# Folding camera quadcopter

**Who and why**
- Beginners and children over 14 who want to film from the air and carry the drone in a jacket pocket.
- We sell online only. Parcels get dropped, and a drone that arrives dead or breaks on day one comes back at our cost.

**Goals**
- Folded by hand, it fits 135 x 95 x 55 mm.
- Open, it stays within 320 mm across and 260 mm fore and aft, over the blades.
- Flying mass: at most 120 g without guards.
- It hovers on 12 W from a 3.7 V supply for 0.14 h (about 8 minutes), without guards.
- The user can tilt the camera from 10 to 80 degrees below level.
- The battery comes out by hand, and a broken blade is changed with one small screwdriver.

**Safety and returns**
- A blocked rotor must shut down before anything overheats.
- Folded in its retail box, it survives a 1 m drop.
- Wiring mistakes on the line must be hard to make.

**Must work with**
- Our clip-on blade guards, 8 g for a set of four. Each needs a recess 5 mm wide, 3.4 mm high and at least 0.8 mm deep at its middle, in the outer side of the housing at each rotor.
- A 5 V micro USB lead for charging.
- Our 2.4 GHz handset, and a phone that shows the picture over Wi-Fi.

**Business**
- 200,000 a year.
- Shop price 40 dollars; at most 12 dollars ex works.

**Maker**
- A toy and small electronics firm with a toolroom, presses for plastics and sheet metal, circuit board assembly, painting, pad printing and packing. Its regular suppliers do die casting, turning, wire forming, heading, heat treatment, plating, rubber, foam, motors and cells.

## Design

**What 12 watts allows**

I budgeted 96 g. My estimate of all the pieces is now 104 g, so I size the drive for that. Each rotor lifts 0.104 x 9.81 / 4 = 0.255 N. With a 110 mm rotor the ideal power is 0.85 W each. A small plastic rotor reaches perhaps 57 % of the ideal, which makes 1.5 W at the shaft, or 2.4 mN m at 6,000 rpm.

The cost aim rules out brushless motors with their four controllers. That leaves brushed coreless motors, which like to run at about 30,000 rpm.

Direct drive is the simple answer, with a rotor of about 65 mm. Ideal power goes up as the diameter goes down, so the shaft needs 2.5 W. At a motor efficiency of 68 % that is 3.7 W each and almost 15 W in all, which fails. So I gear the motor down 5 : 1 to the 110 mm rotor.

**Fitting four arms into a pocket**

The arms are 70 mm long at the front and 67 mm at the rear, from pivot to rotor. Folded end to end along the hull, with a pod radius at each end, they would take 157 mm against the 135 allowed. Side by side, a second 20 mm pod on each flank would make the drone about 123 mm wide against 95. So they fold one above the other: the front roots sit 22 mm higher than the rear ones, and the rear arms go in first.

Folded length is then 60 mm from the middle to the nose plus 59 mm to the front pods' ends, or 119 mm. The width is about 83 mm, set by the folded blades. The height is 50 mm.

That stack decides how the motor lies. Upright, a 20 mm can with its 2.6 mm pinion and a 1.2 mm floor needs 23.8 mm, against a pod deck at 13.2 mm. The rear pods would push the front roots up by over 10 mm, past the 55 mm limit. So the motor lies in the arm under eight vents, and a crown gear turns the drive through a right angle.

**A gear mesh that nobody has to set**

The pinion has 9 teeth of module 0.3 and the crown gear 45. At hover the motor takes 1 A at 2.6 V. Its steady 1.2 A gives about 3 mN m at the rotor, against the 2.4 needed. A full 3.7 V gives 7,900 rpm, and (7,900 / 6,000)² = 1.7 times the hover lift. That takes 1.7 A, so it is for short climbs only.

Teeth this small tolerate little error. The arm's cover therefore carries both the motor's saddles and the tower for the rotor's two bronze bushes, and one moulding fixes the mesh. The 2 mm steel shaft is pressed into the gear until its ground end meets the floor of the bore, so its length sets the height. The price is tight tooling: I estimate 0.05 mm on the cover's heights and 0.03 mm on the gear's. A stopped rotor may also rest on its pinion, so the teeth must be inspected after the drop test.

The shaft is cold headed, hardened, ground and nickel plated. The gear is acetal and the pinion nylon.

**Blades that give way**

Two polypropylene blades per rotor hang on pins between two hub plates. Spin throws them straight, and a knock folds them back. At 7,900 rpm a blade of 0.5 g with its centre 27 mm out pulls with about 9 N. The plates meet on a central post, so the screw can be tight while the blades stay loose. That one screw frees both blades.

The front blades pass only about 2 mm over their arms. A hard landing can make them touch. Raising the front rotors would cure it, and the folded height has 5 mm left for that. This stays open: how far they must go up has to be worked out before release.

**Holding the arms open and shut**

Each root turns on a hollow screw post in the lower shell. A 0.8 mm acetal leaf clicks into a groove at each end of travel. Bent 0.5 mm over its 15 mm span, it presses with about 4 N. On 45 degree flanks at a radius of 5.7 mm that holds some 23 mN m before friction, against 5.1 mN m of peak rotor torque and about 3 from the sideways pull of a leaning rotor.

A parcel is harsher. If the packing yields 10 mm in a 1 m drop, everything feels about 100 g on average, and up to twice that at the peak. The average means 12 N from a folded arm of 12 g, and 18 N from a battery of 18 g. The leaf cannot hold 12 N at that lever, so a tray in the box must, which isn't in the model yet. Nor have I shown that the latch's barb, hooked 0.75 mm into the shelf, keeps the battery in. Either that is worked out, or the tray must back the battery too. Ribs and tongues inside the hull back the flank that the front arms press on.

**Battery, boards and leads**

A 500 mAh cell holds 1.85 Wh. It sits in a welded case that also forms the drone's tail and slides in from behind, so no separate door is needed. The charging board is in the case and carries the micro USB socket, whose mouth lies in a window in the case's flank. A tongue latches it, and two lugs stop it on the upper shell before the connector's faces touch.

The battery runs in a moulded tunnel, which keeps it off the leads and carries the flight board. The sockets for motors, lamps and Wi-Fi link lie on top of that board and face outward, so the line fits the plugs in plain view. No lead runs to the upper shell. Front motors have two poles, rear motors three with one empty, the Wi-Fi link four and the lamps' harness five, so a lamp cannot enter a motor's socket. With two poles on all four motors, a front plug could be swapped with a rear one, and only the test flight would show it. The empty pole lies toward the nose on both sides, so two swapped rear plugs leave both motors dead. A swap of the two front plugs must be caught in the test flight.

Motor leads run inside the arms, leave beside the root and keep a slack loop at the hinge.

A blocked motor would draw 3.7 / 0.62 = 6 A. The controller is to hold it to 2 A and stop all four after 0.2 s. That depends on firmware still to be written, and on the controller, the motors' transistors and their shunts, which still have to be laid out on the flight board.

**A camera that stays where it is put**

The camera is a closed barrel under the nose. Its trunnions drop into slots in two cheeks, squeezed rubber rings hold the angle, and a lug stops it at 5 and 90 degrees.

**Tools for 200,000 a year**

At this volume every plastic piece is injection moulded. Hull, arms and covers are ABS, which is cheap, stiff enough and shrinks little. Hull walls are 1.1 mm and arm walls 1 mm. The pods lean 4 and 6 degrees, so the arms' roots taper 6.5 degrees to leave a mould drawn along the rotor axis. The covers are symmetrical, so one shape serves left and right at each end, which saves two tools. Foam and rubber pads are die cut, and the leg springs are coiled.

**Order of assembly**

Wi-Fi module and camera go into the lower shell. Each arm comes complete with drive, propeller and, at the front, a folding leg. The arms drop over their posts, followed by leaves, rings, grille and lamps. Then come the tunnel, the flight board, the plugs and the button. The upper shell closes it with six screws from below, and the battery slides in last.

**Check against the brief**

- Folded size: met, 119 x 83 x 50 mm.
- Open size: met, 163 + 110 = 273 mm across and 114 + 110 = 224 mm fore and aft.
- Mass: 104 g by estimate, 8 g over my own budget but under 120 g; to be weighed.
- Hover power: 4 x 2.6 W for the motors and about 1.6 W for the rest make 12 W, with no margin; to be tested.
- Flight time: 1.85 / 12 = 0.154 h from a full cell, so 0.14 h uses 91 % of it; to be tested.
- Guards: recess met, 5 mm wide, 3.4 mm high and 0.86 mm deep at its middle. With them the lift margin falls to 1.6 and power rises to about 13 W.
- Camera tilt: met, 5 to 90 degrees.
- Battery by hand, blade change with one screwdriver: met. The latch's tongue lifts with about 5 N at its end, and one cross-head screw frees a rotor's blades.
- Micro USB: missed so far. The socket is fitted, but the charging circuit behind it still has to be laid out, and the model doesn't have it; the battery must be out of the hull to charge.
- Handset and phone links: aerial and Wi-Fi module fitted, range to be tested. The handset's link is missed so far: its receiver still has to be laid out on the flight board, and the model doesn't have it.
- Blocked rotor: missed so far. The controller, the motors' transistors and their shunts still have to be laid out on the flight board, and the model doesn't have them; the firmware is still to be written. Then to be tested with the firmware.
- Boxed drop: not shown. The tray still has to be designed; then to be tested with it.
- Wiring: missed in part. No plug enters a narrower socket, but a motor's plug fits loosely in a wider one, which leaves another plug over. That shows up a swap between front and rear, but the left and right plugs at each end can still be swapped. Before release all motor leads must be too short to reach the sockets on the other side; how much slack that leaves at the hinges has to be tried. The model doesn't have the shorter leads.
- Cost: not costed. All pieces and their assembly must be priced against the 12 dollars before tools are ordered. Brushed motors, ABS and shared covers serve it.

design.py (build123d, millimetres) builds the pieces and their assembly, and ends with product, the parts list, where each made piece names the folder of its shop programs. Its other words: bodies: what moves as one, the first standing still; joins: how the copies of a body hold; joints: a tree, each at 0 in the pose drawn; after: joints that move first; holds_by: the pair that keeps a setting, or hand, or load; stops: copies that meet at the end of a range; couples: gears, screws, belts and cables; followers: pushed along until they touch; springs: their two ends; cables: drawn only; order: each copy with the way it comes from, and how far; show: about six seconds of the product at work; comes_out: pulls right out; bends: pressed aside as the other moves; limbs: a latch, tab or flap that bends as part of its piece; yearly: how many are made in a year; spec: the ratings, loads, sizes and flows of such a product; turn: leaves its place by turning; drives: what moves each axis; tools: tool points with their payload; balances: it walks, flies, swims or balances. Part 1 of 3:

FILE: design.py
"""Folding camera quadcopter. The nose points to -y and the drone's left side to +x; the hull stands level on its feet."""
import functools
import math
from collections import namedtuple

from build123d import *


# ---------------------------------------------------------------- general
WALL = 1.1  # hull shells
THIN = 1.0  # arms and battery case
RIB = 1.2  # ribs, floors of the arm covers, legs and camera
DRAFT = 1.5
RIB_DRAFT = 0.5
PLAY = 0.2  # between mouldings that move
SMALL, LARGE = 1.4, 1.7  # thread-forming screws
PILOT = {SMALL: 1.1, LARGE: 1.35}
CLEAR = {SMALL: 1.6, LARGE: 1.9}
HEAD = {SMALL: (2.7, 1.16), LARGE: (3.2, 1.41)}

# ---------------------------------------------------------------- hull
# Roof: y, crown, half width and height of the crease, fall of the bevel outside it
ROOF = [(-62, 40.9, 15, 40.5, 0.1), (-46, 43.8, 16, 42.5, 0.24), (-30, 45.1, 16, 43.8, 0.35), (-14, 44.9, 15.3, 43.5, 0.37),
        (2, 43.7, 13.8, 42.4, 0.42), (18, 41.6, 12.3, 40.6, 0.38), (34, 38.7, 10, 37.9, 0.38), (51, 35.2, 8.4, 34.7, 0.4)]
EAVE_Z, SIDE_SEAM_Z, TAIL_SEAM_Z = 38.2, 26.7, 15.3
SHOULDER_Y = -46.6
HOOD = [(15, -60), (25.4, SHOULDER_Y), (27, -19.5), (19, -8.2), (19, 17), (15.9, 39)]  # half outline at the eave
HOOD_END = [(30, -70), (30, 25.2), (9.8, 35.4)]  # the edge that the battery meets
SEAM = [(-70, 40.9), (SHOULDER_Y, 38.7), (-36, EAVE_Z), (-8.4, EAVE_Z), (-6.9, SIDE_SEAM_Z), (17.2, SIDE_SEAM_Z), (18, 22), (25.6, 19.5), (28.2, TAIL_SEAM_Z), (70, TAIL_SEAM_Z)]
PANEL_LINE = [(0, -27.4), (13.5, -27), (15.6, -25.6), (20.6, -6)]
PANEL_LINE_W, PANEL_LINE_DEPTH = 0.7, 0.25
ARROW_Y, ARROW_PITCH, ARROW_L, ARROW_W = -1.5, 3.2, 2.2, 3.4
SHELF_Z = 22
TAIL = [(21.2, 33.4), (21.3, 43), (18.5, 46.8), (14.5, 49.2), (10, 50)]
TAIL_FLOOR_Z = 7.3
KEEL_Z = 4
KEEL = [[(9.5, -30, KEEL_Z), (11.5, -28.3, KEEL_Z), (12, -19, KEEL_Z), (13, -6, KEEL_Z), (13.2, 15, KEEL_Z), (13, 28, KEEL_Z)],
        [(12.3, -33.6, 13), (14.3, -31.8, 13), (14.6, -19, 7.5), (17, -6, 8), (17, 15, 8), (15.4, 29.5, 12)],
        [(12.6, -34, 24), (14.6, -32.2, 24), (15.2, -19, 24), (19.2, -6, 24), (19.2, 15, 24), (17.1, 30, 24)]]
FRONT_FLOOR_Z = 29.4
SHOULDER = [(15.3, -56.6), (24.9, SHOULDER_Y), (26.2, -19.5), (19.4, -8.8), (16, -6.5)]
CHIN_Y, CHIN_Z, GRILLE_Z = -55.2, 23.8, 31.3
TONGUE_Z = 28  # the grille reaches down between the cheeks
CHEEK_X, CHEEK_R, CHEEK_END = 15, 5.8, (-31.6, 13.6)
BAY_X = CHEEK_X - 1.95  # the cheeks are thick enough for the slots of the camera's trunnions
FOOT_X, FOOT_Y, FOOT_L, FOOT_T = 15.1, 29, 6, 1.8
POST_D, POST_H, POST_SEAT, BOSS_D = 7.2, 5, 3.5, 3.8  # hollow screw posts, four of which are the arms' pivots
NOSE_POST = (18.8, -41.5)
RAIL_X, RAIL_Y = 9.5, (-15.5, 25)  # battery rails
STOP_X, STOP_Y = 14.8, 31  # two lugs on the battery's tail stop on a rib of the upper shell, which also carries the latch's window
FLANK_X, FLANK_RIB_X = 18.05, 16.4  # inside of the flank on which a folded front arm is pressed, and of the ribs behind it
SKIRT_RIBS, SEAM_TONGUES = (-6.4, 16.6), (9, 14.8)  # y of those in the upper shell, and of those that rise from the lower shell behind the seam
BELLY_VENTS = (-24, 3, 5)  # first y, pitch and number

# ---------------------------------------------------------------- grille, button and lamps
GRILLE_LOW, GRILLE_HIGH = [(15.3, -56.6), (24.6, SHOULDER_Y - 0.05)], [(14.5, -59.4), (24.9, SHOULDER_Y - 0.05)]
SLOT_Z, SLOT_PITCH, SLOT_H, SLOT_W = 32.75, 1.85, 0.8, 27
EYE_X, EYE_Y, EYE_Z, EYE_BOX, EYE_D = 20.2, -55.8, 35.2, 6.6, 5
BUTTON_Y, BUTTON_D, BUTTON_Z, BUTTON_TRAVEL = -16, 9.2, 45.1, 0.25
BUTTON_FLANGE_Z, BUTTON_FREE = 42.6, 0.25  # the flange stays so far under its collar, and cannot hold the switch down
PLUNGER_D = 3.5
LAMP_D = 3
NOSE_LAMP = (0, -51.2, 35.7)
TAIL_LAMP = (0, 47.8, TAIL_SEAM_Z)

# ---------------------------------------------------------------- arms, drawn with the rotor axis on z and the arm along -x
ROOT_PLAY = 0.05  # under the root
ROOT_RING, RING_SEAT, RING_GAP = (5.5, 1), 0.5, 0.75  # an O-ring on the root, as a spring and no seal, holds it down on the pocket's floor
RING_SEAT_D = ROOT_RING[0] + 2 * ROOT_RING[1] + 0.3  # the seat centres the ring while the hull is open
ROOT_R, ROOT_CONE = 5.7, 6.5  # root and pivot taper by more than the lean, so that they leave a mould drawn along the rotor axis
Arm = namedtuple("Arm", "pod heading lean pivot floor root_h fold rise twist belly ramp step cover_screw inner outer notch brace skew")
FRONT = Arm(pod=(81, -57.2, 26.3), heading=-26.5, lean=4, pivot=(20.5, -22.5), floor=FRONT_FLOOR_Z, root_h=8.4, fold=114.5,
            rise=0.082, twist=0.0045, belly=0.035, ramp=(-57.5, -51.5), step=-57, cover_screw=-45,
            inner=((-48, 4.7), (-58, 5.3), (-68.8, 7)), outer=((-61, -4.7), (-66.5, -3.5), (-71.2, -0.4)), notch=22, brace=-43, skew=5)
REAR = Arm(pod=(81.5, 56.3, 2), heading=15, lean=6, pivot=(17.3, 35.6), floor=TAIL_FLOOR_Z, root_h=7.6, fold=-100.5,
           rise=0.038, twist=0, belly=0.018, ramp=(-49.5, -55), step=-53.5, cover_screw=-42,
           inner=((-50, -4.7), (-58, -5.1), (-67.5, -7.5)), outer=((-58, 4.7), (-64, 3.8), (-70, 0)), notch=-25, brace=52, skew=16)
ARM_W, ARM_H, ARM_DRAFT = 9.4, 11.7, 1.5
VENT_X, VENT_PITCH, VENT_Y, VENT_D = -12.4, 4.1, 1.8, 2.6
POD_R, POD_TOP_R, POD_H = 10, 9.55, 12.5
RIM_R, RIM_IN_R, RIM_Z, DECK_Z = 8.3, 6.6, 14.7, 13.2
BULGE_X, BULGE_R, BULGE_H = 4.7, 7.4, 6.6
GUARD_W, GUARD_H, GUARD_DEPTH = 5, 3.4, 0.8  # recess for a guard's clip
EAR, EAR_D, EAR_H, EAR_BOSS_D = (-8.4, 5.1), 3.8, 4, 2.9
COVER_SCREW_L, SUNK_HEAD_D, SUNK_BY = 8, 2.5, 0.1
POD_SCREW_X, POD_SCREW_L, POD_BOSS_D, SKIRT = 9.25, 5, 2.8, 0.9  # over the leg a screw draws the cover on to a ledge in the pod's wall
POD_SCREW = (POD_SCREW_X, 0, SUNK_BY)
SKID, SKID_D, SKID_H = (-2.8, 5.5), 3.4, 1.4
DETENT_DEPTH, DETENT_PRESS = 0.35, 0.15
LEAF_L, LEAF_SPAN, LEAF_H, LEAF_T, LEAF_GAP = 18.5, 15, 5, 0.8, 0.3
LEG_L, LEG_X, LEG_TOP, LEG_TIP = 26.35, 3.1, (6.4, 8.8), (4.4, 5.8)  # depth and width
LEG_PIVOT, LEG_PIN_D, LEG_PIN_L = (LEG_X + 2.85, 0, -2.85), 1.2, 8
LUG_BORE, LEG_BORE = LEG_PIN_D - 0.01, LEG_PIN_D + 0.15  # the pin's knurl bites into the lug, and the leg turns on its ends
LUG_R, LUG_W = 1.45, 5.4
CAM_R, CAM_W, NOTCH_FLANK = 1.9, 2.4, 40  # a sprung ball in the leg clicks into a notch of this cam; it takes 1 to 2 N at the foot to fold the leg
BALL_D, BALL_LIFT = 3, 0.68
BALL_Z = LEG_PIVOT[2] - CAM_R - BALL_D / 2 + BALL_LIFT
SPRING_WIRE, SPRING_D, SPRING_COILS, SPRING_FREE, SPRING_L = 0.5, 2.6, 9, 9.4, 8  # 7.4 N/mm: 10 N in the notch, 15 N on the cam
SPRING_Z = BALL_Z - math.sqrt((BALL_D / 2) ** 2 - (SPRING_D / 2 - SPRING_WIRE) ** 2) - SPRING_L

# ---------------------------------------------------------------- rotor drive
MODULE, PINION_TEETH, CROWN_TEETH, SHIFT, BACKLASH, PRESSURE = 0.3, 9, 45, 0.3, 0.1, 20
RATIO = CROWN_TEETH / PINION_TEETH
MOTOR_VOLTS, MOTOR_LIMIT = 3.7, 2  # the amperes to which the controller limits each motor
MOTOR_D, MOTOR_L, MOTOR_SHAFT, MOTOR_X, MOTOR_Z = 7, 20, 1, -9.4, 6.3  # the motor lies in the arm, under the vents
PINION_X, PINION_L = -8.4, 2.6
RUBBER, RUBBER_GAP = (3, 5, 1.5), 1.1  # self-adhesive pad on each motor, and the room that it is squeezed into
MOTOR_PAD_X, MOTOR_PAD_Z = VENT_X - 1.5 * VENT_PITCH, MOTOR_Z + MOTOR_D / 2 + RUBBER_GAP
CROWN_IN_R, CROWN_R, CROWN_RIM_R, CROWN_Z, CROWN_T = 6.5, 7.35, 7.45, 8.25, 1.2
CROWN_TIP = 1.17  # from the pinion's running axis to the tips of the crown's teeth: a contact ratio of 1.25
MESH_ALLOWANCE = 0.05  # the crown's teeth stand so much higher, because the motor's pad, heat and damp close the mesh in service
BUSH_D, BUSH_L, BUSH_Z, TOWER_D = 4, 2, (0.7, 5.5), 6.4  # each bush is pressed flush with a moulded face, so that its own length sets neither float nor mesh
BUSH_LAND, TOWER_RIB_Z = 0.3, 6.5  # the narrow shoulder gives under a long bush
END_FLOAT = 0.13  # the rotor is drawn as it runs, lifted by the teeth until the shaft's head bears; at rest it sinks, and the upper bush takes a push on the hub
SHAFT_D, SHAFT_END_D, SHAFT_Z, SHAFT_TOP = 2, 1.9, BUSH_Z[0], 12.3  # the gear is pressed on until the shaft's ground end meets the floor of its bore
SHAFT_HEAD, SHAFT_STEP = (3.2, 0.6), BUSH_Z[1] + BUSH_L - SHAFT_Z  # the step lies at the top of the upper bush
NECK_D, NECK_FLATS, NECK_Z, SPIGOT_Z = 4, 3, 15, 17.9

# ---------------------------------------------------------------- propellers
HUB_W, HUB_PIN_X, HUB_PIN_D = 7, 6.7, 2.4
HUB_Z = (17.6, 18.8, 21.3, 22.8)  # faces of the lower and the upper plate
HUB_BOSS_D, HUB_POST_D, HUB_SEAT_Z = 6.2, 5.2, 21.2
BLADE_ROOT_R, BLADE_ROOT_L, BLADE_PLAY = 3.1, 9.2, 0.12
# Wing: distance from the pin, leading edge (y, z), trailing edge (y, z), thickness
WING = [(3.7, (4.8, 20.7), (-3.5, 18.3), 1.3), (7, (5.8, 20.8), (-6.1, 16.9), 1.25), (12, (6, 20.8), (-7.3, 16.3), 1.2), (19, (5.9, 20.6), (-7.1, 16.5), 1.1),
        (28, (5.3, 20.4), (-6.1, 17.1), 1.05), (38, (4.7, 20.3), (-4.9, 17.9), 1), (48.5, (4.1, 20.3), (-3.5, 18.4), 0.95)]
AEROFOIL = [(0, 0), (0.03, 0.45), (0.1, 0.76), (0.3, 1), (0.55, 0.97), (0.8, 0.78), (0.92, 0.46), (1, 0)]  # share of the chord, and of the thickness above that of the edges
WING_EDGE = 0.3
WING_CAMBER = 0.05  # the blades are drawn as in flight, coned up a little to clear the front arms; at rest their tips droop by 1 in the hub's play
BLADE_SWING = (-90, 106)  # back against the lower plate, forward against the post
STOW_SWING = (-87, 102)

# ---------------------------------------------------------------- camera
CAMERA, CAMERA_TILT, CAMERA_RANGE = (0, -43.6, 20.5), 22, (5, 90)  # degrees below level
CAMERA_W = 2 * (BAY_X - 0.45)
BARREL = [(0, 10), (6.5, 9.5), (10.8, 8.3), (13.5, 6.6)]  # along the pivot, and radius
LENS_BOSS = [(6.4, 6.8), (5.3, 9.2), (4.3, 9.8), (4.1, 10.5), (3, 10.5), (2.3, 9.7)]  # radius and height
STUB_D, STUB_X, RING_CORD = 4, (CAMERA_W / 2 - 0.8, BAY_X + 0.9), 0.6  # an O-ring on each trunnion, squeezed between camera and cheek, keeps the tilt
STUB_PLAY, NOTCH_PLAY = 0.1, 0.04  # in the cheeks, and in the front half
CAMERA_SCREW_X, CAMERA_SEAT_Z, SPIGOT_H = 9.6, 2.2, 0.8
CAMERA_VENT, CAMERA_VENT_D = (10.3, -4.1), 1.8  # the small hole under each screw
SENSOR_W, SENSOR_Z, LENS_D, LENS_Z = 8, (2.2, 5.2), 6.5, 8.7
LUG_X, LUG_REACH, LUG_B, LUG_T = -6.5, 13, 6, 1.6  # the lug on its back that ends the tilt

# ---------------------------------------------------------------- battery and boards
PACK_W, PACK_Y, PACK_Z, PACK_TOP = 23.4, -14, SHELF_Z + 0.1, 32.7
PACK_FLOOR, PACK_CHAMFER = PACK_Z + 1.25, (1.2, 0.7)  # top of the base and its latch; lead-ins at the nose's corners and top
WELD_END, RIDGE_W, RIDGE_H = 33.6, 0.5, 0.3  # the energy director on the base's rim, which melts into the lid's edge
PACK_BLEND = [(0, 0.9), (0.7, 0.3), (2, 0)]  # height and spread of the hollow by which the tail runs out on the deck
PACK_TAIL = [[(9.8, 35.75), (17.2, 32), (16.8, 35.4), (11.9, 38.2), (10.2, 49.6)], [(9.8, 35.9), (16.7, 32.4), (16.4, 34), (11.2, 36.8), (8.2, 48)]]  # low and high
LATCH_W, LATCH_Y, LATCH_END, BARB_Y, BARB_H, BARB_PLAY, LATCH_LIFT = 13, 36.5, 52, 47.5, 0.85, 0.3, 5.7
CELL, CELL_Y = (20, 36.5, 7.5), 0.1
CHARGER, CHARGER_Y, CHARGER_Z = (20.6, 11.4), -7, 24.4
USB_W, USB_H = 8.2, 3.1  # window for a micro USB socket
USB_X, USB_L = 11.3, 5.5  # the socket's mouth, just inside the face of the case, and its depth
BLADES_W, BLADES_PITCH, BLADES_Z = 9, 5, 28.2  # battery connector
HEADER_Y, BLADES_L = (-24, PACK_Y - 0.5), 5  # the faces of header and socket stay apart
HEADER_PIN_Y, SOCKET_PIN_Y, CELL_PAD_Y = -22.5, -9, -4.8
TUNNEL_Y, TUNNEL_PLAY, TUNNEL_FLARE = (HEADER_Y[1], 32.8), (0.15, 0.1), (1.6, 0.8)  # play at the sides and on top; length and width of the lead-in
TUNNEL_TOP = PACK_TOP + TUNNEL_PLAY[1] + THIN
TUNNEL_SCREW, TUNNEL_DOWEL, DOWEL_D = (15, -5), (13.8, 19.3), 1.6
BOARD_T, BOARD_Z = 1, 34.6
BOARD_TOP = BOARD_Z + BOARD_T
BOARD = [(11, -27), (11, -14.5), (16, -14.5), (16, 22)]
BOARD_SCREWS, BOARD_PINS = [(-7.2, -23.4), TUNNEL_DOWEL], [(7.2, -23.4), (-TUNNEL_DOWEL[0], TUNNEL_DOWEL[1])]
PLUG_X, PLUG_PITCH, MOTOR_PLUG_Y = 9.5, 1.25, (-4.2, 11.7)  # the sockets lie on the board and face outward
MIDDLE_PLUG_Y = sum(MOTOR_PLUG_Y) / 2
PLUGS = {"front left": (PLUG_X, MOTOR_PLUG_Y[0], 2), "front right": (-PLUG_X, MOTOR_PLUG_Y[0], 2), "rear left": (PLUG_X, MOTOR_PLUG_Y[1] - PLUG_PITCH / 2, 3), "rear right": (-PLUG_X, MOTOR_PLUG_Y[1] - PLUG_PITCH / 2, 3),
         "lamp harness": (-PLUG_X, MIDDLE_PLUG_Y, 5), "camera link": (PLUG_X, MIDDLE_PLUG_Y, 4)}  # place of the pins, and poles: front motors, rear motors, lamps and link each have their own number
MOTOR_PLUS = {"front left": 1, "front right": 1, "rear left": 2, "rear right": 1}  # pole of the plus lead, with minus on the next; the rear plugs' empty pole lies toward the nose
TAIL_LAMP_PINS, NOSE_LAMP_PINS = (1, 2), (4, 5)  # anode and cathode in the harness's plug, whose middle pole stays empty
SOCKET_X, SOCKET_H, PLUG_END, PLUG_Z = (-1.05, 4.45), 3.5, 5.45, 1.7  # from the pins, and over the board: Molex PicoBlade 53048
LEAD_X = 17.05  # where the leads rise between board and skirt
BAROMETER, AERIAL = (-5.2, 5), (9.4, -25.4)
AERIAL_L, AERIAL_Z = 31, 1.8
FOAM, FOAM_Z, PAD_R = (6, 6, 3), 38.7, 0.5  # pad over the barometer, and the ribs that squeeze it
WIFI, WIFI_Y, WIFI_Z = (16, 28), 11, 6

BOTTOM = (Align.CENTER, Align.CENTER, Align.MIN)
MIRROR = (1, -1)


# ================================================================ modelling aids
def tan(degrees):
    return math.tan(math.radians(degrees))


def both(half):
    """A whole outline from its half on +x."""
    return [*half, *[(-p[0], *p[1:]) for p in reversed(half) if p[0]]]


def inset(points, by):
    """The outline that runs parallel inside another, seen from above."""
    flat = [Vector(p[0], p[1]) for p in points]
    sense = math.copysign(1, sum(a.cross(b).Z for a, b in zip(flat, flat[1:] + flat[:1])))
    inward = [Vector(0, 0, sense).cross(b - a).normalized() for a, b in zip(flat[-1:] + flat, flat)]
    moved = [p + (m + n) * by / (1 + m.dot(n)) for p, m, n in zip(flat, inward, inward[1:] + inward[:1])]
    return [(q.X, q.Y, *p[2:]) for p, q in zip(points, moved)]


def level(points, z):
    return [(p[0], p[1], z) for p in points]


def faceted(*rings):
    """A solid with straight sides from each ring of corners to the next."""
    return Solid.make_loft([Wire.make_polygon(ring) for ring in rings], ruled=True)


def prism(points, z0, z1, draft=0.0, at=None):
    """An outline, true at height `at`, that narrows upward by the draft (downward, if that is negative)."""
    at = z0 if at is None else at
    return faceted(*[level(inset(points, (z - at) * tan(draft)), z) for z in (z0, z1)])


def block(x0, x1, y0, y1, z0, z1, draft=0.0, at=None):
    return prism([(x0, y0), (x1, y0), (x1, y1), (x0, y1)], z0, z1, draft, at)


def peg(x, y, tip, root, d, draft=RIB_DRAFT):
    """An upright boss or core pin, d across at its tip and wider toward its root."""
    length = abs(root - tip)
    plane = Plane((x, y, tip), x_dir=(1, 0, 0), z_dir=(0, 0, root - tip))
    return Solid.make_cone(d / 2, d / 2 + length * tan(draft), length, plane) if draft else Solid.make_cylinder(d / 2, length, plane)


def pilot(x, y, mouth, depth, screw_d):
    """The cored hole for a thread-forming screw; its size holds at half its depth."""
    return peg(x, y, mouth + depth, mouth - math.copysign(0.1, depth), PILOT[screw_d] - abs(depth) * tan(0.7), 0.7)


def across_x(profile, x0, x1):
    return faceted(*[[(x, y, z) for y, z in profile] for x in (x0, x1)])


def across_y(profile, y0, y1):
    return faceted(*[[(x, y, z) for x, z in profile] for y in (y0, y1)])


def paired(*solids, about=Plane.YZ):
    return [*solids, *[s.mirror(about) for s in solids]]


# ================================================================ hull
@functools.cache
def under_roof(drop=0.0):
    """All that lies under the crowned and bevelled roof."""
    sections = []
    for y, crown, x, z, fall in ROOF:
        crease, edge = z - drop, z - drop - fall * (30 - x)
        sides = Wire.make_polygon([(x, y, crease), (30, y, edge), (30, y, 0), (-30, y, 0), (-30, y, edge), (-x, y, crease)], close=False)
        sections.append(Wire([Edge.make_three_point_arc((-x, y, crease), (0, y, crown - drop), (x, y, crease)), *sides.edges()]))
    return Solid.make_loft(sections)


def under_seam(lift=0.0):
    return across_x([*[(y, z + lift) for y, z in SEAM], (70, -30), (-70, -30)], -60, 60)


@functools.cache
def hood(wall=0.0):
    """The upper hull ahead of the battery; with a wall, its room, which is open behind."""
    with BuildPart() as body:
        add(under_roof(wall * 1.15))
        add(prism(inset(both(HOOD), wall), 10 - wall, 50, DRAFT, at=EAVE_Z), mode=Mode.INTERSECT)
        add(prism(inset(both(HOOD_END), -0.1 * bool(wall)), 8, 50, RIB_DRAFT, at=EAVE_Z), mode=Mode.INTERSECT)
    return body.part


def shelf(wall=0.0):
    """The deck over the rear hinges, on which the battery's tail lies."""
    outline = inset(both([(15, 28.4), *TAIL]), wall)
    return faceted(level(inset(outline, -0.1), TAIL_SEAM_Z - 2 - wall), level(inset(outline, 0.15), SHELF_Z - 0.8 - wall * 0.8), level(inset(outline, 0.8), SHELF_Z - wall))


def keel(wall=0.0):
    low, chine, side = [[(x, y, z + wall * up) for x, y, z in inset(both(ring), wall * inward)] for ring, inward, up in zip(KEEL, (0.9, 1.1, 1), (1, 0.4, 0))]
    return faceted(low, chine, side, level(inset(side, -0.25), 42 + wall))


def shoulders(wall=0.0):
    return prism(inset(both(SHOULDER), wall), FRONT_FLOOR_Z - 1.2 + wall * 1.2 / WALL, 43 + wall, -3, at=EAVE_Z - 2)


def tail(wall=0.0):
    return prism(inset(both([(16.5, 24.7), (16.6, 27.9), (21.2, 31.4), *TAIL[1:]]), wall), TAIL_FLOOR_Z - 1.2 + wall * 1.2 / WALL, TAIL_SEAM_Z + 8 + wall, -1, at=TAIL_SEAM_Z)


def camera_bay():
    """The opening between the cheeks, which widens upward and so leads the camera's rings in."""
    outline = both([(BAY_X, CHIN_Y + 1), (BAY_X, -34.5), (12, -31)])
    above = [(x + math.copysign(0.35, x) * (y < -33), y - 0.9 * (y < -50)) for x, y in inset(outline, -0.12)]
    return faceted(level(inset(outline, 0.06), 14.5), level(outline, CAMERA[2]), level(inset(outline, -0.03), CHIN_Z + 0.5), level(above, FRONT_FLOOR_Z + 1))


def trunnion_slots():
    """The camera drops into them from above."""
    (_, y, z), r, x = CAMERA, (STUB_D + STUB_PLAY) / 2, STUB_X[1] + STUB_PLAY
    with BuildPart() as slot:
        add(faceted(*[level([(BAY_X - 0.5, y - w), (end, y - w), (end, y + w), (BAY_X - 0.5, y + w)], height) for height, w, end in ((z, r, x), (FRONT_FLOOR_Z + 1, r + 0.45, x + 0.1))]))
        add(Solid.make_cylinder(r, x - BAY_X + 0.5, Plane((BAY_X - 0.5, y, z), z_dir=(1, 0, 0))))
    return paired(slot.part)


def posts():
    """Place and floor of the six screw posts."""
    return [(side * x, y, z) for side in MIRROR for x, y, z in [(*FRONT.pivot, FRONT.floor), (*REAR.pivot, REAR.floor), (*NOSE_POST, FRONT_FLOOR_Z)]]


def leaf_x(arm):
    """The face of the detent leaf that is turned to the arm's root."""
    return arm.pivot[0] - ROOT_R - LEAF_GAP


def arm_pockets():
    front = prism([(16.5, -27.9), (27, -35.75), (30, -35.75), (30, -6.9), (16.5, -6.9)], FRONT.floor, 45, -RIB_DRAFT)
    rear = prism([(13, 27.8), (25, 27.8), (25, 45.9), (18, 44.6), (13, 42)], REAR.floor, 24, -RIB_DRAFT)
    return paired(front, rear)


def grille_seat():
    return block(-30, 30, -70, SHOULDER_Y, GRILLE_Z, 45, -RIB_DRAFT)


def tail_lamp_seat():
    x, y, z = TAIL_LAMP
    return Solid.make_cylinder(LAMP_D / 2 + 0.05, 5, Plane((x, y, z), z_dir=(0, 1, 0)))


def arrows():
    return [prism([(-ARROW_W / 2, y), (ARROW_W / 2, y), (0, y + ARROW_L)], 40, 47, -1, at=43) for y in (ARROW_Y + k * ARROW_PITCH for k in range(3))]


def latch_window():
    return block(-LATCH_W / 2 - 0.3, LATCH_W / 2 + 0.3, BARB_Y - 3, BARB_Y + BARB_PLAY, SHELF_Z - 3, SHELF_Z + 1)


def ring_seat_z(arm):
    return arm.floor + ROOT_PLAY + arm.root_h - RING_SEAT


def root_collar(arm, roof):
    """The tube that presses the ring, and the four tapered webs that enter it and steady the top of the root."""
    (x, y), seat, web = arm.pivot, ring_seat_z(arm), ROOT_RING[0] / 2 - 0.15
    with BuildPart() as collar:
        add(peg(x, y, seat + RING_GAP, roof, ROOT_RING[0] + 2.6))
        add(peg(x, y, roof + 1, seat, ROOT_RING[0] + 0.1), mode=Mode.SUBTRACT)
        for turn in (0, 90):
            tips = [level([(-reach, -half), (reach, -half), (reach, half), (-reach, half)], z) for z, reach, half in ((seat - 1.4, BOSS_D / 2 - 0.2, RIB / 2 - 0.02), (seat - 0.4, web, RIB / 2))]
            add(Pos(x, y) * Rot(Z=turn) * faceted(*tips))
        for reach, z in ((web, seat - 0.4), (web + 0.6, seat + RING_GAP)):
            add([block(x - RIB / 2, x + RIB / 2, y - reach, y + reach, z, roof, -RIB_DRAFT), block(x - reach, x + reach, y - RIB / 2, y + RIB / 2, z, roof, -RIB_DRAFT)])
        if arm is REAR:  # open where it would reach under the hood
            add([block(x - 6, x - RIB / 2 - 0.1, y - 6, y - RIB / 2 - 0.1, 0, 48), prism(inset(both(HOOD_END), -0.4), 0, 48)], mode=Mode.SUBTRACT)
    return collar.part


def make_upper_shell():
    with BuildPart() as fittings:
        for x, y, floor in posts():
            add(peg(x, y, floor + POST_H - 0.5, 48 if y < 0 else SHELF_Z - 0.5, BOSS_D, 0.8))
        for arm, roof in ((FRONT, 48), (REAR, SHELF_Z - 0.5)):
            add(paired(root_collar(arm, roof)))
            leaf, y = leaf_x(arm) - LEAF_T / 2, arm.pivot[1]  # rib over the leaf
            add(paired(block(leaf - 1, leaf + 0.4, y + 2.5, y + 2.5 + RIB, arm.floor + ROOT_PLAY + LEAF_H + 0.1, roof, -RIB_DRAFT)))
        x, y = BAROMETER
        add([block(x - 2.5, x + 2.5, y - RIB / 2, y + RIB / 2, FOAM_Z, 48, -RIB_DRAFT), block(x - RIB / 2, x + RIB / 2, y - 2.5, y + 2.5, FOAM_Z, 48, -RIB_DRAFT)])
        for x, z in ((STOP_X - 1.4, SIDE_SEAM_Z), (8, TUNNEL_TOP)):  # the battery's stop, which also holds the tunnel's mouth down
            add(paired(block(x, 20, STOP_Y - RIB, STOP_Y, z, 48, -RIB_DRAFT, at=SIDE_SEAM_Z)))
        for y in SKIRT_RIBS:
            add(paired(block(FLANK_RIB_X, 20, y - THIN / 2, y + THIN / 2, SIDE_SEAM_Z + 2, 48, -RIB_DRAFT)))
        add(paired(block(BOARD[0][0], 20, SKIRT_RIBS[0] - THIN / 2, SKIRT_RIBS[0] + THIN / 2, BOARD_TOP + SOCKET_H + 0.4, 48, -RIB_DRAFT, at=SIDE_SEAM_Z + 2)))  # its knee under the roof
        y, tip = CAMERA[1], CAMERA[2] + STUB_D / 2 + STUB_PLAY  # fingers that close the slots over the camera's trunnions, with their tips clear of its rings
        add(paired(block(BAY_X - 0.15, STUB_X[1], y - 1.7, y + 1.7, tip, 48, -RIB_DRAFT), block(BAY_X - 2, BAY_X + 0.4, y - RIB / 2, y + RIB / 2, FRONT_FLOOR_Z + 0.6, 48, -RIB_DRAFT)))
        add(across_y(both([(BAY_X + 0.15, tip), (BAY_X - 0.25, tip + 1.6)]), y - 2, y + 2), mode=Mode.SUBTRACT)
        add(peg(0, BUTTON_Y, BUTTON_FLANGE_Z + BUTTON_FREE, 48, BUTTON_D + 2.4))
        y = CAMERA[1] - LUG_T / 2  # stop for the camera's lug
        add(block(LUG_X - RIB / 2, LUG_X + RIB / 2, y - 6, y, CAMERA[2] + LUG_REACH - 1.2, 48, -RIB_DRAFT))
        with BuildPart(mode=Mode.INTERSECT):
            add([hood(WALL / 2), shelf(WALL / 2), block(-20, 20, 32, 41, 5, TAIL_SEAM_Z)])
    with BuildPart() as groove:
        with BuildSketch(Plane.XY.offset(36)):
            with BuildLine():
                FilletPolyline(*[(-x, y) for x, y in PANEL_LINE[:0:-1]], *PANEL_LINE, radius=3)
            trace(line_width=PANEL_LINE_W)
        extrude(amount=12)
        add(under_roof(PANEL_LINE_DEPTH), mode=Mode.SUBTRACT)
    with BuildPart() as shell:
        add([hood(), shelf()])
        add([hood(WALL), shelf(WALL), under_seam()], mode=Mode.SUBTRACT)
        add(fittings.part)
        add([groove.part, *arrows(), latch_window(), tail_lamp_seat()], mode=Mode.SUBTRACT)
        add(peg(0, BUTTON_Y, 40, 48, BUTTON_D + 2 * PLAY), mode=Mode.SUBTRACT)
        add(block(-0.7, 0.7, BUTTON_Y + 4, BUTTON_Y + 7, 41, BUTTON_FLANGE_Z + 1.1), mode=Mode.SUBTRACT)  # keyway for the button
        add([pilot(x, y, floor + POST_H - 0.5, 6 if y < 0 else 9, LARGE) for x, y, floor in posts()], mode=Mode.SUBTRACT)
    return shell.part


def post_wells():
    """The room for each screw's head and driver."""
    return [peg(x, y, floor + POST_SEAT, floor - 2.5, HEAD[LARGE][0] + 0.4, 5) for x, y, floor in posts()]


def belly_vents():
    first, pitch, count = BELLY_VENTS
    return [block(-6, 6, first + k * pitch, first + k * pitch + 1.3, KEEL_Z - 1, KEEL_Z + 2) for k in range(count)]


def make_lower_shell():
    _, camera_y, camera_z = CAMERA
    with BuildPart() as jaw:
        with BuildSketch(Plane.YZ):
            with BuildLine():
                heel = (camera_y - CHEEK_R * math.sin(math.radians(8)), camera_z - CHEEK_R * math.cos(math.radians(8)))
                Polyline(heel, CHEEK_END, (CHEEK_END[0] + 0.4, GRILLE_Z + 0.1), (-57, GRILLE_Z + 0.1), (CHIN_Y, CHIN_Z), (camera_y - CHEEK_R - 0.3, CHIN_Z + 0.4), (camera_y - CHEEK_R, camera_z))
                RadiusArc((camera_y - CHEEK_R, camera_z), heel, -CHEEK_R)
            make_face()
        extrude(amount=20, both=True)
        add(block(-CHEEK_X, CHEEK_X, -70, -20, 10, 32, -1, at=camera_z), mode=Mode.INTERSECT)
        add(block(-BAY_X, BAY_X, -53, -20, 10, camera_z, RIB_DRAFT, at=camera_z), mode=Mode.SUBTRACT)
    with BuildPart() as ribs:
        add(paired(block(RAIL_X - THIN / 2, RAIL_X + THIN / 2, *RAIL_Y, 0, SHELF_Z, RIB_DRAFT, at=SHELF_Z)))
        add(across_x([(RAIL_Y[1] - 4, SHELF_Z), (RAIL_Y[1] + 1, SHELF_Z - 1.5), (RAIL_Y[1] + 1, SHELF_Z)], -12, 12), mode=Mode.SUBTRACT)  # lead-in
        x, y = TUNNEL_SCREW
        add(paired(peg(x, y, SHELF_Z, 0, 2 * LARGE)))
        for y in (TUNNEL_SCREW[1], FRONT.pivot[1] + (LEAF_SPAN + RIB) / 2):  # webs from the rails outward, under the leads
            add(paired(block(RAIL_X, x, y - THIN / 2, y + THIN / 2, 0, SHELF_Z - 10, RIB_DRAFT, at=SHELF_Z)))
        x, y = TUNNEL_DOWEL
        add(paired(peg(x, y, SHELF_Z + 1.6, 0, DOWEL_D - 0.03), peg(x, y, SHELF_Z + 2, SHELF_Z + 1.6, DOWEL_D - 0.5, 30), block(x - THIN / 2, x + THIN / 2, y - BOSS_D / 2, y + BOSS_D / 2, 0, SHELF_Z, RIB_DRAFT, at=SHELF_Z)))
        for x, y in (TUNNEL_SCREW, TUNNEL_DOWEL):
            add(paired(block(x, 20, y - THIN / 2, y + THIN / 2, 0, SHELF_Z - 2, RIB_DRAFT, at=SHELF_Z)))
        for y in SEAM_TONGUES:
            add(paired(*[block(FLANK_RIB_X, x, y - THIN / 2, y + THIN / 2, 0, z, RIB_DRAFT, at=SIDE_SEAM_Z + 2) for x, z in ((20, SIDE_SEAM_Z), (FLANK_X, SIDE_SEAM_Z + 2))]))
            add(paired(across_y([(FLANK_X + 0.1, SIDE_SEAM_Z + 1), (FLANK_X + 0.1, SIDE_SEAM_Z + 2), (FLANK_X - 0.5, SIDE_SEAM_Z + 2)], y - 1, y + 1)), mode=Mode.SUBTRACT)  # lead-in
        rest = camera_z + (LUG_REACH - 1) * tan(CAMERA_RANGE[0]) - LUG_T / 2  # stop for the camera's lug
        add(block(LUG_X - RIB / 2, LUG_X + RIB / 2, camera_y + LUG_REACH - 1, camera_y + LUG_REACH + 2, 0, rest, RIB_DRAFT, at=rest))
        for y in (WIFI_Y - 10, WIFI_Y + 10):
            add(block(-RAIL_X, RAIL_X, y - 1, y + 1, 0, WIFI_Z))
        for arm in (FRONT, REAR):
            x, z = leaf_x(arm) - LEAF_T / 2, arm.floor + ROOT_PLAY
            for y in (arm.pivot[1] - LEAF_SPAN / 2 - RIB, arm.pivot[1] + LEAF_SPAN / 2):
                add(paired(block(x - 1.7, x + (3.5 if arm is FRONT else 1.7), y, y + RIB, 0, z + 1, RIB_DRAFT, at=z + LEAF_H), block(x - 1.7, x + 1.7, y, y + RIB, 0, z + LEAF_H, RIB_DRAFT, at=z + LEAF_H)))
                add(paired(block(x - LEAF_T / 2, x + LEAF_T / 2 + 0.05, y - 1, y + 2, z + 1.5, z + 9, -RIB_DRAFT)), mode=Mode.SUBTRACT)
        with BuildPart(mode=Mode.INTERSECT):
            add([keel(WALL / 2), shoulders(WALL / 2), tail(WALL / 2)])
    with BuildPart() as shell:
        add([keel(), shoulders(), tail(), jaw.part])
        add(paired(faceted(*[level([(FOOT_X - t, FOOT_Y - l), (FOOT_X + t, FOOT_Y - l), (FOOT_X + t, FOOT_Y + l), (FOOT_X - t, FOOT_Y + l)], z)
                             for z, t, l in ((0, FOOT_T / 2 - 0.2, FOOT_L / 2 - 0.7), (0.8, FOOT_T / 2, FOOT_L / 2), (TAIL_FLOOR_Z - 0.5, FOOT_T / 2 + 0.3, FOOT_L / 2 + 1))])))
        add(under_seam(), mode=Mode.INTERSECT)
        add([keel(WALL), shoulders(WALL), tail(WALL), camera_bay()], mode=Mode.SUBTRACT)
        add([*arm_pockets(), grille_seat(), tail_lamp_seat(), *belly_vents()], mode=Mode.SUBTRACT)
        with BuildPart():  # the flank runs on under the eave, to the folded arm
            add(paired(block(FLANK_X, FLANK_X + WALL, -12, -5, FRONT_FLOOR_Z - 0.5, 40, RIB_DRAFT, at=34)))
            add(under_seam(), mode=Mode.INTERSECT)
        add(ribs.part)
        for x, y, floor in posts():
            with Locations((x, y, floor - 0.6)):
                Cone(POST_D / 2 + 0.6 * tan(ROOT_CONE), POST_D / 2 - POST_H * tan(ROOT_CONE), POST_H + 0.6, align=BOTTOM)
        add([*post_wells(), *trunnion_slots(), *paired(pilot(*TUNNEL_SCREW, SHELF_Z, -5, LARGE))], mode=Mode.SUBTRACT)
        for x, y, floor in posts():
            add([peg(x, y, floor + POST_H - 0.5, floor + POST_H + 1, BOSS_D + 0.15, 8), peg(x, y, floor, floor + POST_H, CLEAR[LARGE], 0)], mode=Mode.SUBTRACT)
    return shell.part


def grille_body(back=0.0):
    """The wedge of the nose between the shells; set back, its room."""
    return faceted(*[[(x, y + back, z) for x, y in both(half)] for half, z in ((GRILLE_LOW, GRILLE_Z - back), (GRILLE_HIGH, 41 + back))])


def eye(wall=0.0):
    """The box round the left socket; with a wall, its room."""
    half = EYE_BOX / 2 - wall
    rings = [[(EYE_X - half - grow, y, EYE_Z - half - grow), (EYE_X + half + flare, y, EYE_Z - half - grow), (EYE_X + half + flare, y, EYE_Z + half + grow), (EYE_X - half - grow, y, EYE_Z + half + grow)]
             for y, grow, flare in ((EYE_Y + 5.2 * wall, 0, 0), (SHOULDER_Y - 0.05 + wall, 0.15, 1.35))]
    return faceted(*rings)


def socket_place():
    return Plane((EYE_X, EYE_Y, EYE_Z), x_dir=(1, 0, 0), z_dir=(0, 1, 0)).location


def grille_slots():
    return [across_y([(-SLOT_W / 2, z - SLOT_H / 2), (SLOT_W / 2, z - SLOT_H / 2), (SLOT_W / 2, z + SLOT_H / 2), (-SLOT_W / 2, z + SLOT_H / 2)], -62, -54)
            for z in (SLOT_Z + k * SLOT_PITCH for k in range(4))]


def make_grille():
    backward = Plane(NOSE_LAMP, x_dir=(1, 0, 0), z_dir=(0, 1, 0)).location
    with BuildPart() as grille:
        add(grille_body())
        add(grille_body(1.5), mode=Mode.SUBTRACT)
        add(grille_slots(), mode=Mode.SUBTRACT)
        with BuildPart() as eyes:
            add(paired(eye()))
            fillet(eyes.edges().filter_by(lambda e: e.length > 8.5 and abs(e.center().X) < EYE_X), EYE_BOX / 2 - 0.5)
            fillet(eyes.edges().filter_by(lambda e: e.length > 8.5 and abs(e.center().X) > EYE_X + 2), 0.7)
            add(grille_body(1.5), mode=Mode.SUBTRACT)
        with BuildPart():  # backs of the sockets
            add(paired(socket_place() * peg(0, 0, 5.2, 0, EYE_D + 1.9)))
            add(grille_body(1), mode=Mode.INTERSECT)
        add(paired(eye(THIN)), mode=Mode.SUBTRACT)
        add(paired(socket_place() * peg(0, 0, 4, -1, EYE_D - 0.3, 2)), mode=Mode.SUBTRACT)
        add(across_x([(-55.7, GRILLE_Z), (-55.15, GRILLE_Z), (-55, FRONT_FLOOR_Z), (-54.75, TONGUE_Z), (-53.7, TONGUE_Z), (-53.7, GRILLE_Z + 1.05), (-55.7, GRILLE_Z + 1.05)], -BAY_X, BAY_X))  # tongue behind the chin
        with BuildPart():  # two bars behind the slats
            add(paired(block(SLOT_W / 4 - RIB / 2, SLOT_W / 4 + RIB / 2, -62, -53, GRILLE_Z, 41)))
            add(grille_body(0.9), mode=Mode.INTERSECT)
            add(grille_body(3.4), mode=Mode.SUBTRACT)
        with BuildPart():  # lamp holder
            add(backward * peg(0, 0, -1, -7.5, LAMP_D + 2.2, 1))
            add(grille_body(0.9), mode=Mode.INTERSECT)
            add(backward * peg(0, 0, -8, 0, LAMP_D), mode=Mode.SUBTRACT)
        add(under_seam(-0.05), mode=Mode.INTERSECT)
    return grille.part


def make_button():
    """Drawn about its axis, at its height in the hull."""
    stem_z = BOARD_Z + BOARD_T + 5
    with BuildPart() as button:
        add(peg(0, 0, BUTTON_Z, BUTTON_FLANGE_Z, BUTTON_D - 0.1, 1))
        fillet(button.edges().sort_by(Axis.Z)[-1], 0.35)
        add(peg(0, 0, BUTTON_FLANGE_Z, BUTTON_FLANGE_Z - 0.9, BUTTON_D + 2))
        add(block(-0.5, 0.5, 4, 5.5, BUTTON_FLANGE_Z - 0.1, BUTTON_FLANGE_Z + 0.85))  # key
        add(peg(0, 0, BUTTON_Z - 1.2, 40, BUTTON_D - 2.2, 1), mode=Mode.SUBTRACT)
        with BuildPart():  # crossed ribs, whose four prongs stand it on the switch while the hull is open
            for turn in (45, 135):
                add([Rot(Z=turn) * block(-reach, reach, -THIN / 2, THIN / 2, z, BUTTON_Z - 1, -RIB_DRAFT, at=stem_z - 0.9) for reach, z in ((3, stem_z - 0.9), (BUTTON_D / 2 - 0.7, BUTTON_FLANGE_Z - 0.9))])
            add(peg(0, 0, stem_z, stem_z - 1, PLUNGER_D + 0.3, 10), mode=Mode.SUBTRACT)
        with BuildSketch(Plane.XY.offset(BUTTON_Z)):
            SlotArc(CenterArc((0, 0), 2.7, 120, 300), 0.5)
            with Locations((0, 1.7)):
                SlotOverall(3.4, 0.5, rotation=90)
        extrude(amount=-0.2, mode=Mode.SUBTRACT)
    return button.part


# ================================================================ arms
def pod_place(arm, side=1):
    x, y, z = arm.pod
    return Pos(side * x, y, z) * Rot(X=-arm.lean) * Rot(Z=arm.heading if side > 0 else 180 - arm.heading)


def root_place(arm):
    """The pivot on the underside of the left arm's root, square to the hull, as seen from the arm."""
    return pod_place(arm).inverse() * Pos(*arm.pivot, arm.floor + ROOT_PLAY)


def root_height(arm, above, x, y):
    """Height of the arm's point x, y that lies so far above the root's underside."""
    plane = Plane(root_place(arm)).offset(above)
    return plane.origin.Z - (plane.z_dir.X * (x - plane.origin.X) + plane.z_dir.Y * (y - plane.origin.Y)) / plane.z_dir.Z


def back_z(arm, x, y):
    return ARM_H - (x + POD_R - 1) * (arm.rise + arm.twist * y)


def belly_z(arm, x):
    return max(0, -(x + POD_R + 1) * arm.belly)


def neck_cut(arm, above, ends, run, rise):
    """What lies over (or under) the flat neck and the slope that leads to it; ends: where the slope starts at the front and the rear side."""
    middle, skew = sum(ends) / 2, (ends[1] - ends[0]) / ARM_W
    corners = [(middle - 14 * skew, -14), (middle + 14 * skew, 14), (-95, 14), (-95, -14)]
    return faceted(*[[(x + run * k, y, root_height(arm, above, x + run * k, y) + rise * k) for x, y in corners] for k in (0, 1)])


def under_arm(arm, lift=0.0):
    """What lies under the arm's lower edge."""
    profile = [(40, lift), *[(x, belly_z(arm, x) + lift) for x in (-POD_R - 1, -100)], (-100, -40), (40, -40)]
    return [across_y(profile, -40, 40), neck_cut(arm, lift, (arm.step, arm.step), 12, -24)]

def beam(arm, wall=0.0):
    """The arm from the pod to the root, reaching below its lower edge; with a wall, the channel in it."""
    def outline(z):
        inner, outer = [[(x, y - math.copysign(wall * steep + z * tan(ARM_DRAFT), side[0][1]), z) for (x, y), steep in zip(side, (1, 1.05, 1.15))] for side in (arm.inner, arm.outer)]
        straight = Wire.make_polygon([inner[0], (-5, *inner[0][1:]), (-5, *outer[0][1:]), outer[0]], close=False)
        return Wire([*straight.edges(), Edge.make_three_point_arc(*outer), Edge.make_line(outer[-1], inner[-1]), Edge.make_three_point_arc(*inner[::-1])])

    with BuildPart() as body:
        add(Solid.make_loft([outline(0), outline(22)], ruled=True))
        add(faceted(*[[(x, y, z) for y, z in ((-14, back_z(arm, x, -14) - wall), (14, back_z(arm, x, 14) - wall), (14, 40), (-14, 40))] for x in (0, -90)]), mode=Mode.SUBTRACT)
        add(neck_cut(arm, arm.root_h - wall, [x + wall / 3 for x in arm.ramp], 16, 10), mode=Mode.SUBTRACT)
    return body.part


def channel(arm, wall):
    """The room in the arm; it ends at an upright face before the root."""
    x, y, z = root_place(arm).position
    with BuildPart() as room:
        add(beam(arm, wall))
        add(peg(x, y, z - 7, 20, 2 * ROOT_R - 0.1), mode=Mode.SUBTRACT)
    return room.part


def bulge(radius, x, height, base):
    """The pod's egg-shaped swelling, whose flanks run into a circle of radius `base`."""
    flank = math.acos((base - radius) / x)
    c, s = math.cos(flank), math.sin(flank)
    with BuildPart() as body:
        with BuildSketch():
            with BuildLine():
                ThreePointArc((x + radius * c, -radius * s), (x + radius, 0), (x + radius * c, radius * s))
                Polyline((x + radius * c, radius * s), (base * c, base * s), (-2, 0), (base * c, -base * s), (x + radius * c, -radius * s))
            make_face()
        extrude(amount=height, dir=(0, 0, 1), taper=2)
    return body.part


def pod_room(wall=THIN):
    with BuildPart() as room:
        with BuildSketch(Plane.XZ):
            Polygon((0, 0), (POD_R - wall, 0), (POD_TOP_R - wall, POD_H - wall), (RIM_IN_R + 0.6, DECK_Z - wall), (0, DECK_Z - wall), align=None)
        revolve(axis=Axis.Z)
        add(bulge(BULGE_R - wall, BULGE_X - GUARD_DEPTH, BULGE_H - wall, POD_R - wall - 0.15))
    return room.part


def cover_seat(play=0.0):
    """The rebate in the pod's swelling; with play, the cover's nose that lies in it."""
    return bulge(BULGE_R - SKIRT - play, BULGE_X, RIB, POD_R - THIN - 0.15 - 1.5 * play)


def root_cone(arm, radius, z0, z1):
    return root_place(arm) * Solid.make_cone(radius - z0 * tan(ROOT_CONE), radius - z1 * tan(ROOT_CONE), z1 - z0, Plane.XY.offset(z0))


def detent_nose(tip, z0, z1):
    """A blunt wedge toward +x that slopes with the root; its tip is at x = tip where z = 0."""
    return faceted(*[[(tip + z * tan(ROOT_CONE) - back, y, z) for back, y in ((0, -0.25), (0, 0.25), (1.5, 1.75), (1.5, -1.75))] for z in (z0, z1)])


def arm_vents():
    return [peg(VENT_X - k * VENT_PITCH, side * VENT_Y, 9.9, 17, VENT_D - 0.05) for k in range(4) for side in MIRROR]


def deck_openings():
    with BuildPart() as openings:
        with BuildSketch(Plane.XY.offset(DECK_Z - 2)):
            Circle(NECK_D / 2 + 0.3)
            for start in (40, 160, 280):
                SlotArc(CenterArc((0, 0), RIM_IN_R - 0.8, start, 40), 1.1)
        extrude(amount=3)
    return openings.part


def cover_screws(arm):
    return [(x, y, belly_z(arm, x) + SUNK_BY) for x, y in (EAR, (EAR[0], -EAR[1]), (arm.cover_screw, 0))]


def notch_place(arm):
    """Where the motor's leads leave the neck, close beside the root; y runs round the pivot."""
    return Pos(root_place(arm).position + Vector(0, 0, 1.9)) * Rot(Z=arm.notch) * Pos(ROOT_R + 0.3)


def lead_notch(arm):
    return notch_place(arm) * block(-1, 1, -4, 4, -9, 1.4, 1, at=1)


@functools.cache
def left_arm(arm):
    with BuildPart() as ribs:
        for k in (0.5, 2.5):  # they keep the motor over its saddles in a crash
            x = VENT_X - k * VENT_PITCH
            add(block(x - RIB / 2, x + RIB / 2, -5, 5, MOTOR_Z + 2.2, 20, -RIB_DRAFT))
        add(motor_seat(0.1), mode=Mode.SUBTRACT)
        add(block(MOTOR_PAD_X - RIB / 2, MOTOR_PAD_X + RIB / 2, -5, 5, MOTOR_PAD_Z, 20, -RIB_DRAFT))  # carries the pad that presses it down
        add(peg(arm.cover_screw, 0, belly_z(arm, arm.cover_screw) + EAR_H, 22, EAR_BOSS_D))
        add(Pos(root_place(arm).position) * Rot(Z=arm.brace) * block(4, 14, -RIB, RIB, -2, 12, -RIB_DRAFT))  # behind the wall that meets the open stop
        y = -math.copysign(1, arm.notch)
        add(block(root_place(arm).position.X + 4.5, arm.step + 3, y - 0.8, y + 0.8, -2, 20, -RIB_DRAFT))  # third web of the neck, beside the leads
        add(beam(arm, THIN / 2), mode=Mode.INTERSECT)
        add(under_arm(arm), mode=Mode.SUBTRACT)
    with BuildPart() as ear_backs:  # inside, the ears' bosses taper the other way
        add([peg(EAR[0], side * EAR[1], EAR_H, ARM_H, EAR_BOSS_D + 0.2, 0.7) for side in MIRROR])
        add(peg(POD_SCREW_X, 0, RIB, POD_H, POD_BOSS_D))
        with BuildPart(mode=Mode.INTERSECT):
            add([pod_room(THIN / 2), beam(arm, THIN / 2)])
    with BuildPart() as body:
        with BuildSketch(Plane.XZ) as section:
            Polygon((0, 0), (POD_R, 0), (POD_TOP_R, POD_H), (RIM_R + 0.15, POD_H + 0.5), (RIM_R, RIM_Z), (RIM_IN_R, RIM_Z), (RIM_IN_R - 0.15, DECK_Z), (4, DECK_Z), (3.7, DECK_Z + 0.3), (0, DECK_Z + 0.3), align=None)
            fillet(section.vertices().filter_by(lambda v: v.X in (POD_TOP_R, RIM_R)), 0.5)
        revolve(axis=Axis.Z)
        add([bulge(BULGE_R, BULGE_X, BULGE_H, POD_R - 0.15), beam(arm)])
        for side in MIRROR:
            add(peg(EAR[0], side * EAR[1], ARM_H - 2.4, EAR_H, EAR_BOSS_D, 0.7))
            with Locations((EAR[0], side * EAR[1], ARM_H - 2.4)):
                Cone(EAR_BOSS_D / 2, 0.7, 0.9, align=BOTTOM)
        add([pod_room(), cover_seat(), channel(arm, THIN), *under_arm(arm)], mode=Mode.SUBTRACT)
        add([ribs.part, ear_backs.part, root_cone(arm, ROOT_R, 0, arm.root_h)])
        add([peg(EAR[0], side * EAR[1], EAR_H, -1, EAR_D + 0.2, 0.7) for side in MIRROR], mode=Mode.SUBTRACT)
        add([pilot(x, y, belly_z(arm, x) + EAR_H, COVER_SCREW_L + 0.7 - EAR_H, SMALL) for x, y, _ in cover_screws(arm)], mode=Mode.SUBTRACT)
        add(pilot(POD_SCREW_X, 0, RIB, POD_SCREW_L + 0.7 - RIB, SMALL), mode=Mode.SUBTRACT)
        add([root_cone(arm, POST_D / 2 + 0.1, -1, arm.root_h + 1), lead_notch(arm), deck_openings(), *arm_vents()], mode=Mode.SUBTRACT)
        add(root_place(arm) * peg(0, 0, arm.root_h - RING_SEAT, arm.root_h + 1, RING_SEAT_D, 30), mode=Mode.SUBTRACT)
        add([root_place(arm) * Rot(Z=-turn) * detent_nose(DETENT_DEPTH - ROOT_R, -1, arm.root_h + 1) for turn in (0, arm.fold)], mode=Mode.SUBTRACT)
        add(block(BULGE_X + BULGE_R - GUARD_DEPTH - 0.2, 15, -GUARD_W / 2, GUARD_W / 2, BULGE_H - GUARD_H, 8, -1), mode=Mode.SUBTRACT)
        x, y = min(arm.ramp) + (1.5 if arm is FRONT else -1), 1 if arm is FRONT else 0.5
        add(peg(x, y, root_height(arm, arm.root_h - 0.35, x, y), 20, 1.3), mode=Mode.SUBTRACT)  # dimple on the neck
    return body.part


def make_front_left_arm():
    return left_arm(FRONT)


def make_front_right_arm():
    return mirror(left_arm(FRONT), Plane.XZ)


def make_rear_left_arm():
    return left_arm(REAR)


def make_rear_right_arm():
    return mirror(left_arm(REAR), Plane.XZ)


def motor_seat(play=0.0):
    return Solid.make_cylinder(MOTOR_D / 2 + play, MOTOR_L + 0.1, Plane((MOTOR_X + 0.05, 0, MOTOR_Z), z_dir=(-1, 0, 0)))


def leg_pin_hole(d):
    return Solid.make_cylinder(d / 2, 30, Plane((LEG_PIVOT[0], -15, LEG_PIVOT[2]), z_dir=(0, 1, 0)))


def arm_cover(arm):
    """Closes the arm from below and carries motor and rotor shaft, so that one moulding sets their mesh."""
    half, end, top = ARM_W / 2 - THIN - 0.12, arm.step + 5.5, BUSH_Z[1] + BUSH_L
    with BuildPart() as cover:
        Cylinder(POD_R - THIN - 0.12, RIB, align=BOTTOM)
        add(cover_seat(0.1))
        floor = [(x, belly_z(arm, x)) for x in (-5, -POD_R - 1, end)]
        add(across_y([*floor, *[(x, z + RIB) for x, z in reversed(floor)]], -half + 0.08, half - 0.08))
        add(peg(0, 0, top, 0.5, TOWER_D - 0.1))
        for x, y, boss_r in ((*EAR, EAR_D / 2 - 0.25), (EAR[0], -EAR[1], EAR_D / 2 - 0.25), (POD_SCREW_X, 0, POD_BOSS_D / 2 + 0.15)):  # ribs from the tower to its three screws
            reach = math.hypot(x, y) - boss_r
            with BuildPart():
                add(Rot(Z=math.degrees(math.atan2(y, x))) * block(2, reach, -RIB / 2, RIB / 2, 0.5, TOWER_RIB_Z, RIB_DRAFT, at=EAR_H))
                add(Solid.make_cone(reach + 2, TOWER_D / 2, TOWER_RIB_Z - EAR_H + 1.3, Plane.XY.offset(EAR_H - 1.3)).fuse(peg(0, 0, EAR_H - 1.3, 0, 2 * reach + 4)), mode=Mode.INTERSECT)
        for x in (MOTOR_X - 2.9, MOTOR_X - MOTOR_L + 2.9):  # saddles
            add(block(x - RIB / 2, x + RIB / 2, -3.2, 3.2, belly_z(arm, x) + 0.5, MOTOR_Z - 2.4, RIB_DRAFT))
        add(block(MOTOR_X - MOTOR_L - RIB - 0.05, MOTOR_X - MOTOR_L, -2.5, 2.5, belly_z(arm, MOTOR_X - MOTOR_L) + 0.5, MOTOR_Z - 2, RIB_DRAFT))  # stops at the motor's two ends
        add(block(MOTOR_X, MOTOR_X + RIB + 0.05, -2.8, 2.8, 0.5, MOTOR_Z - 2, RIB_DRAFT))
        for x, y, z in cover_screws(arm):
            add(peg(x, y, z - SUNK_BY + EAR_H, 0 if y else z + 0.3, EAR_D))
        for x, y, z in [*cover_screws(arm), POD_SCREW]:
            add([peg(x, y, z + (SUNK_HEAD_D - SMALL) / 2, z - 0.4, SMALL, 45), peg(x, y, -1, 9, CLEAR[SMALL], 0)], mode=Mode.SUBTRACT)
        add(motor_seat(), mode=Mode.SUBTRACT)
        with BuildSketch(Plane.XZ):  # seats of the two bushes, with lead-ins
            seat, (low, high) = BUSH_D / 2 - 0.02, BUSH_Z
            Polygon((0, 0), (seat + 0.5, 0), (seat + 0.45, low), (seat + 0.15, low), (seat, low + 0.3), (seat, low + BUSH_L), (seat - BUSH_LAND, low + BUSH_L),
                    (seat - BUSH_LAND, high), (seat, high), (seat, top - 0.3), (seat + 0.15, top), (0, top), align=None)
        revolve(axis=Axis.Z, mode=Mode.SUBTRACT)
    return cover.part


def leg_lug(radius, width):
    x, _, z = LEG_PIVOT
    with BuildPart() as lug:
        with BuildSketch(Plane.XZ):
            with Locations((x, z)):
                Circle(radius)
            Polygon((x - radius, z), (x + radius, z), (x + radius + 0.04, 0.5), (x - radius - 0.04, 0.5), align=None)
        extrude(amount=width, both=True)
        add(block(0, 9, -width / 2, width / 2, -6, 1, -1, at=z), mode=Mode.INTERSECT)
    return lug.part


def cam_notch():
    """A V with a flat root, whose flanks touch the ball when the leg is down."""
    apex, root = BALL_Z + BALL_D / 2 / math.cos(math.radians(NOTCH_FLANK)), BALL_Z + BALL_D / 2 + 0.05
    flank = [((apex - z) / tan(NOTCH_FLANK), z) for z in (root, BALL_Z)]
    return Pos(LEG_PIVOT[0]) * across_y(both(flank), -CAM_W / 2 - 0.1, CAM_W / 2 + 0.1)


def make_front_cover():
    with BuildPart() as cover:
        add([arm_cover(FRONT), leg_lug(LUG_R, LUG_W), leg_lug(CAM_R, CAM_W)])
        add([cam_notch(), leg_pin_hole(LUG_BORE)], mode=Mode.SUBTRACT)
    return cover.part


def make_rear_cover():
    with BuildPart() as cover:
        add(arm_cover(REAR))
        with BuildPart() as skids:
            add([peg(SKID[0], side * SKID[1], -SKID_H, 0.5, SKID_D, 3) for side in MIRROR])
            fillet(skids.edges().group_by(Axis.Z)[0], 0.8)
        add([peg(SKID[0], side * SKID[1], RIB - SKID_H, 2, SKID_D - 2.2, 3) for side in MIRROR], mode=Mode.SUBTRACT)
    return cover.part


def leg_body(wall=0.0):
    """The tapered leg, round toward the outside; with a wall, its room, which is open above."""
    def section(z):
        depth, width = [a + (b - a) * -z / LEG_L for a, b in zip(LEG_TOP, LEG_TIP)]
        back = LEG_X - z * tan(0.7)
        x0, x1, y = back + wall, back + depth - wall, width / 2 - wall
        return Wire([Edge.make_three_point_arc((x1 - y / 4, -y, z), (x1, 0, z), (x1 - y / 4, y, z)),
                     *Wire.make_polygon([(x1 - y / 4, y, z), (x0, y, z), (x0, -y, z), (x1 - y / 4, -y, z)], close=False).edges()])
    return Solid.make_loft([section(wall), section(wall - LEG_L)], ruled=True)
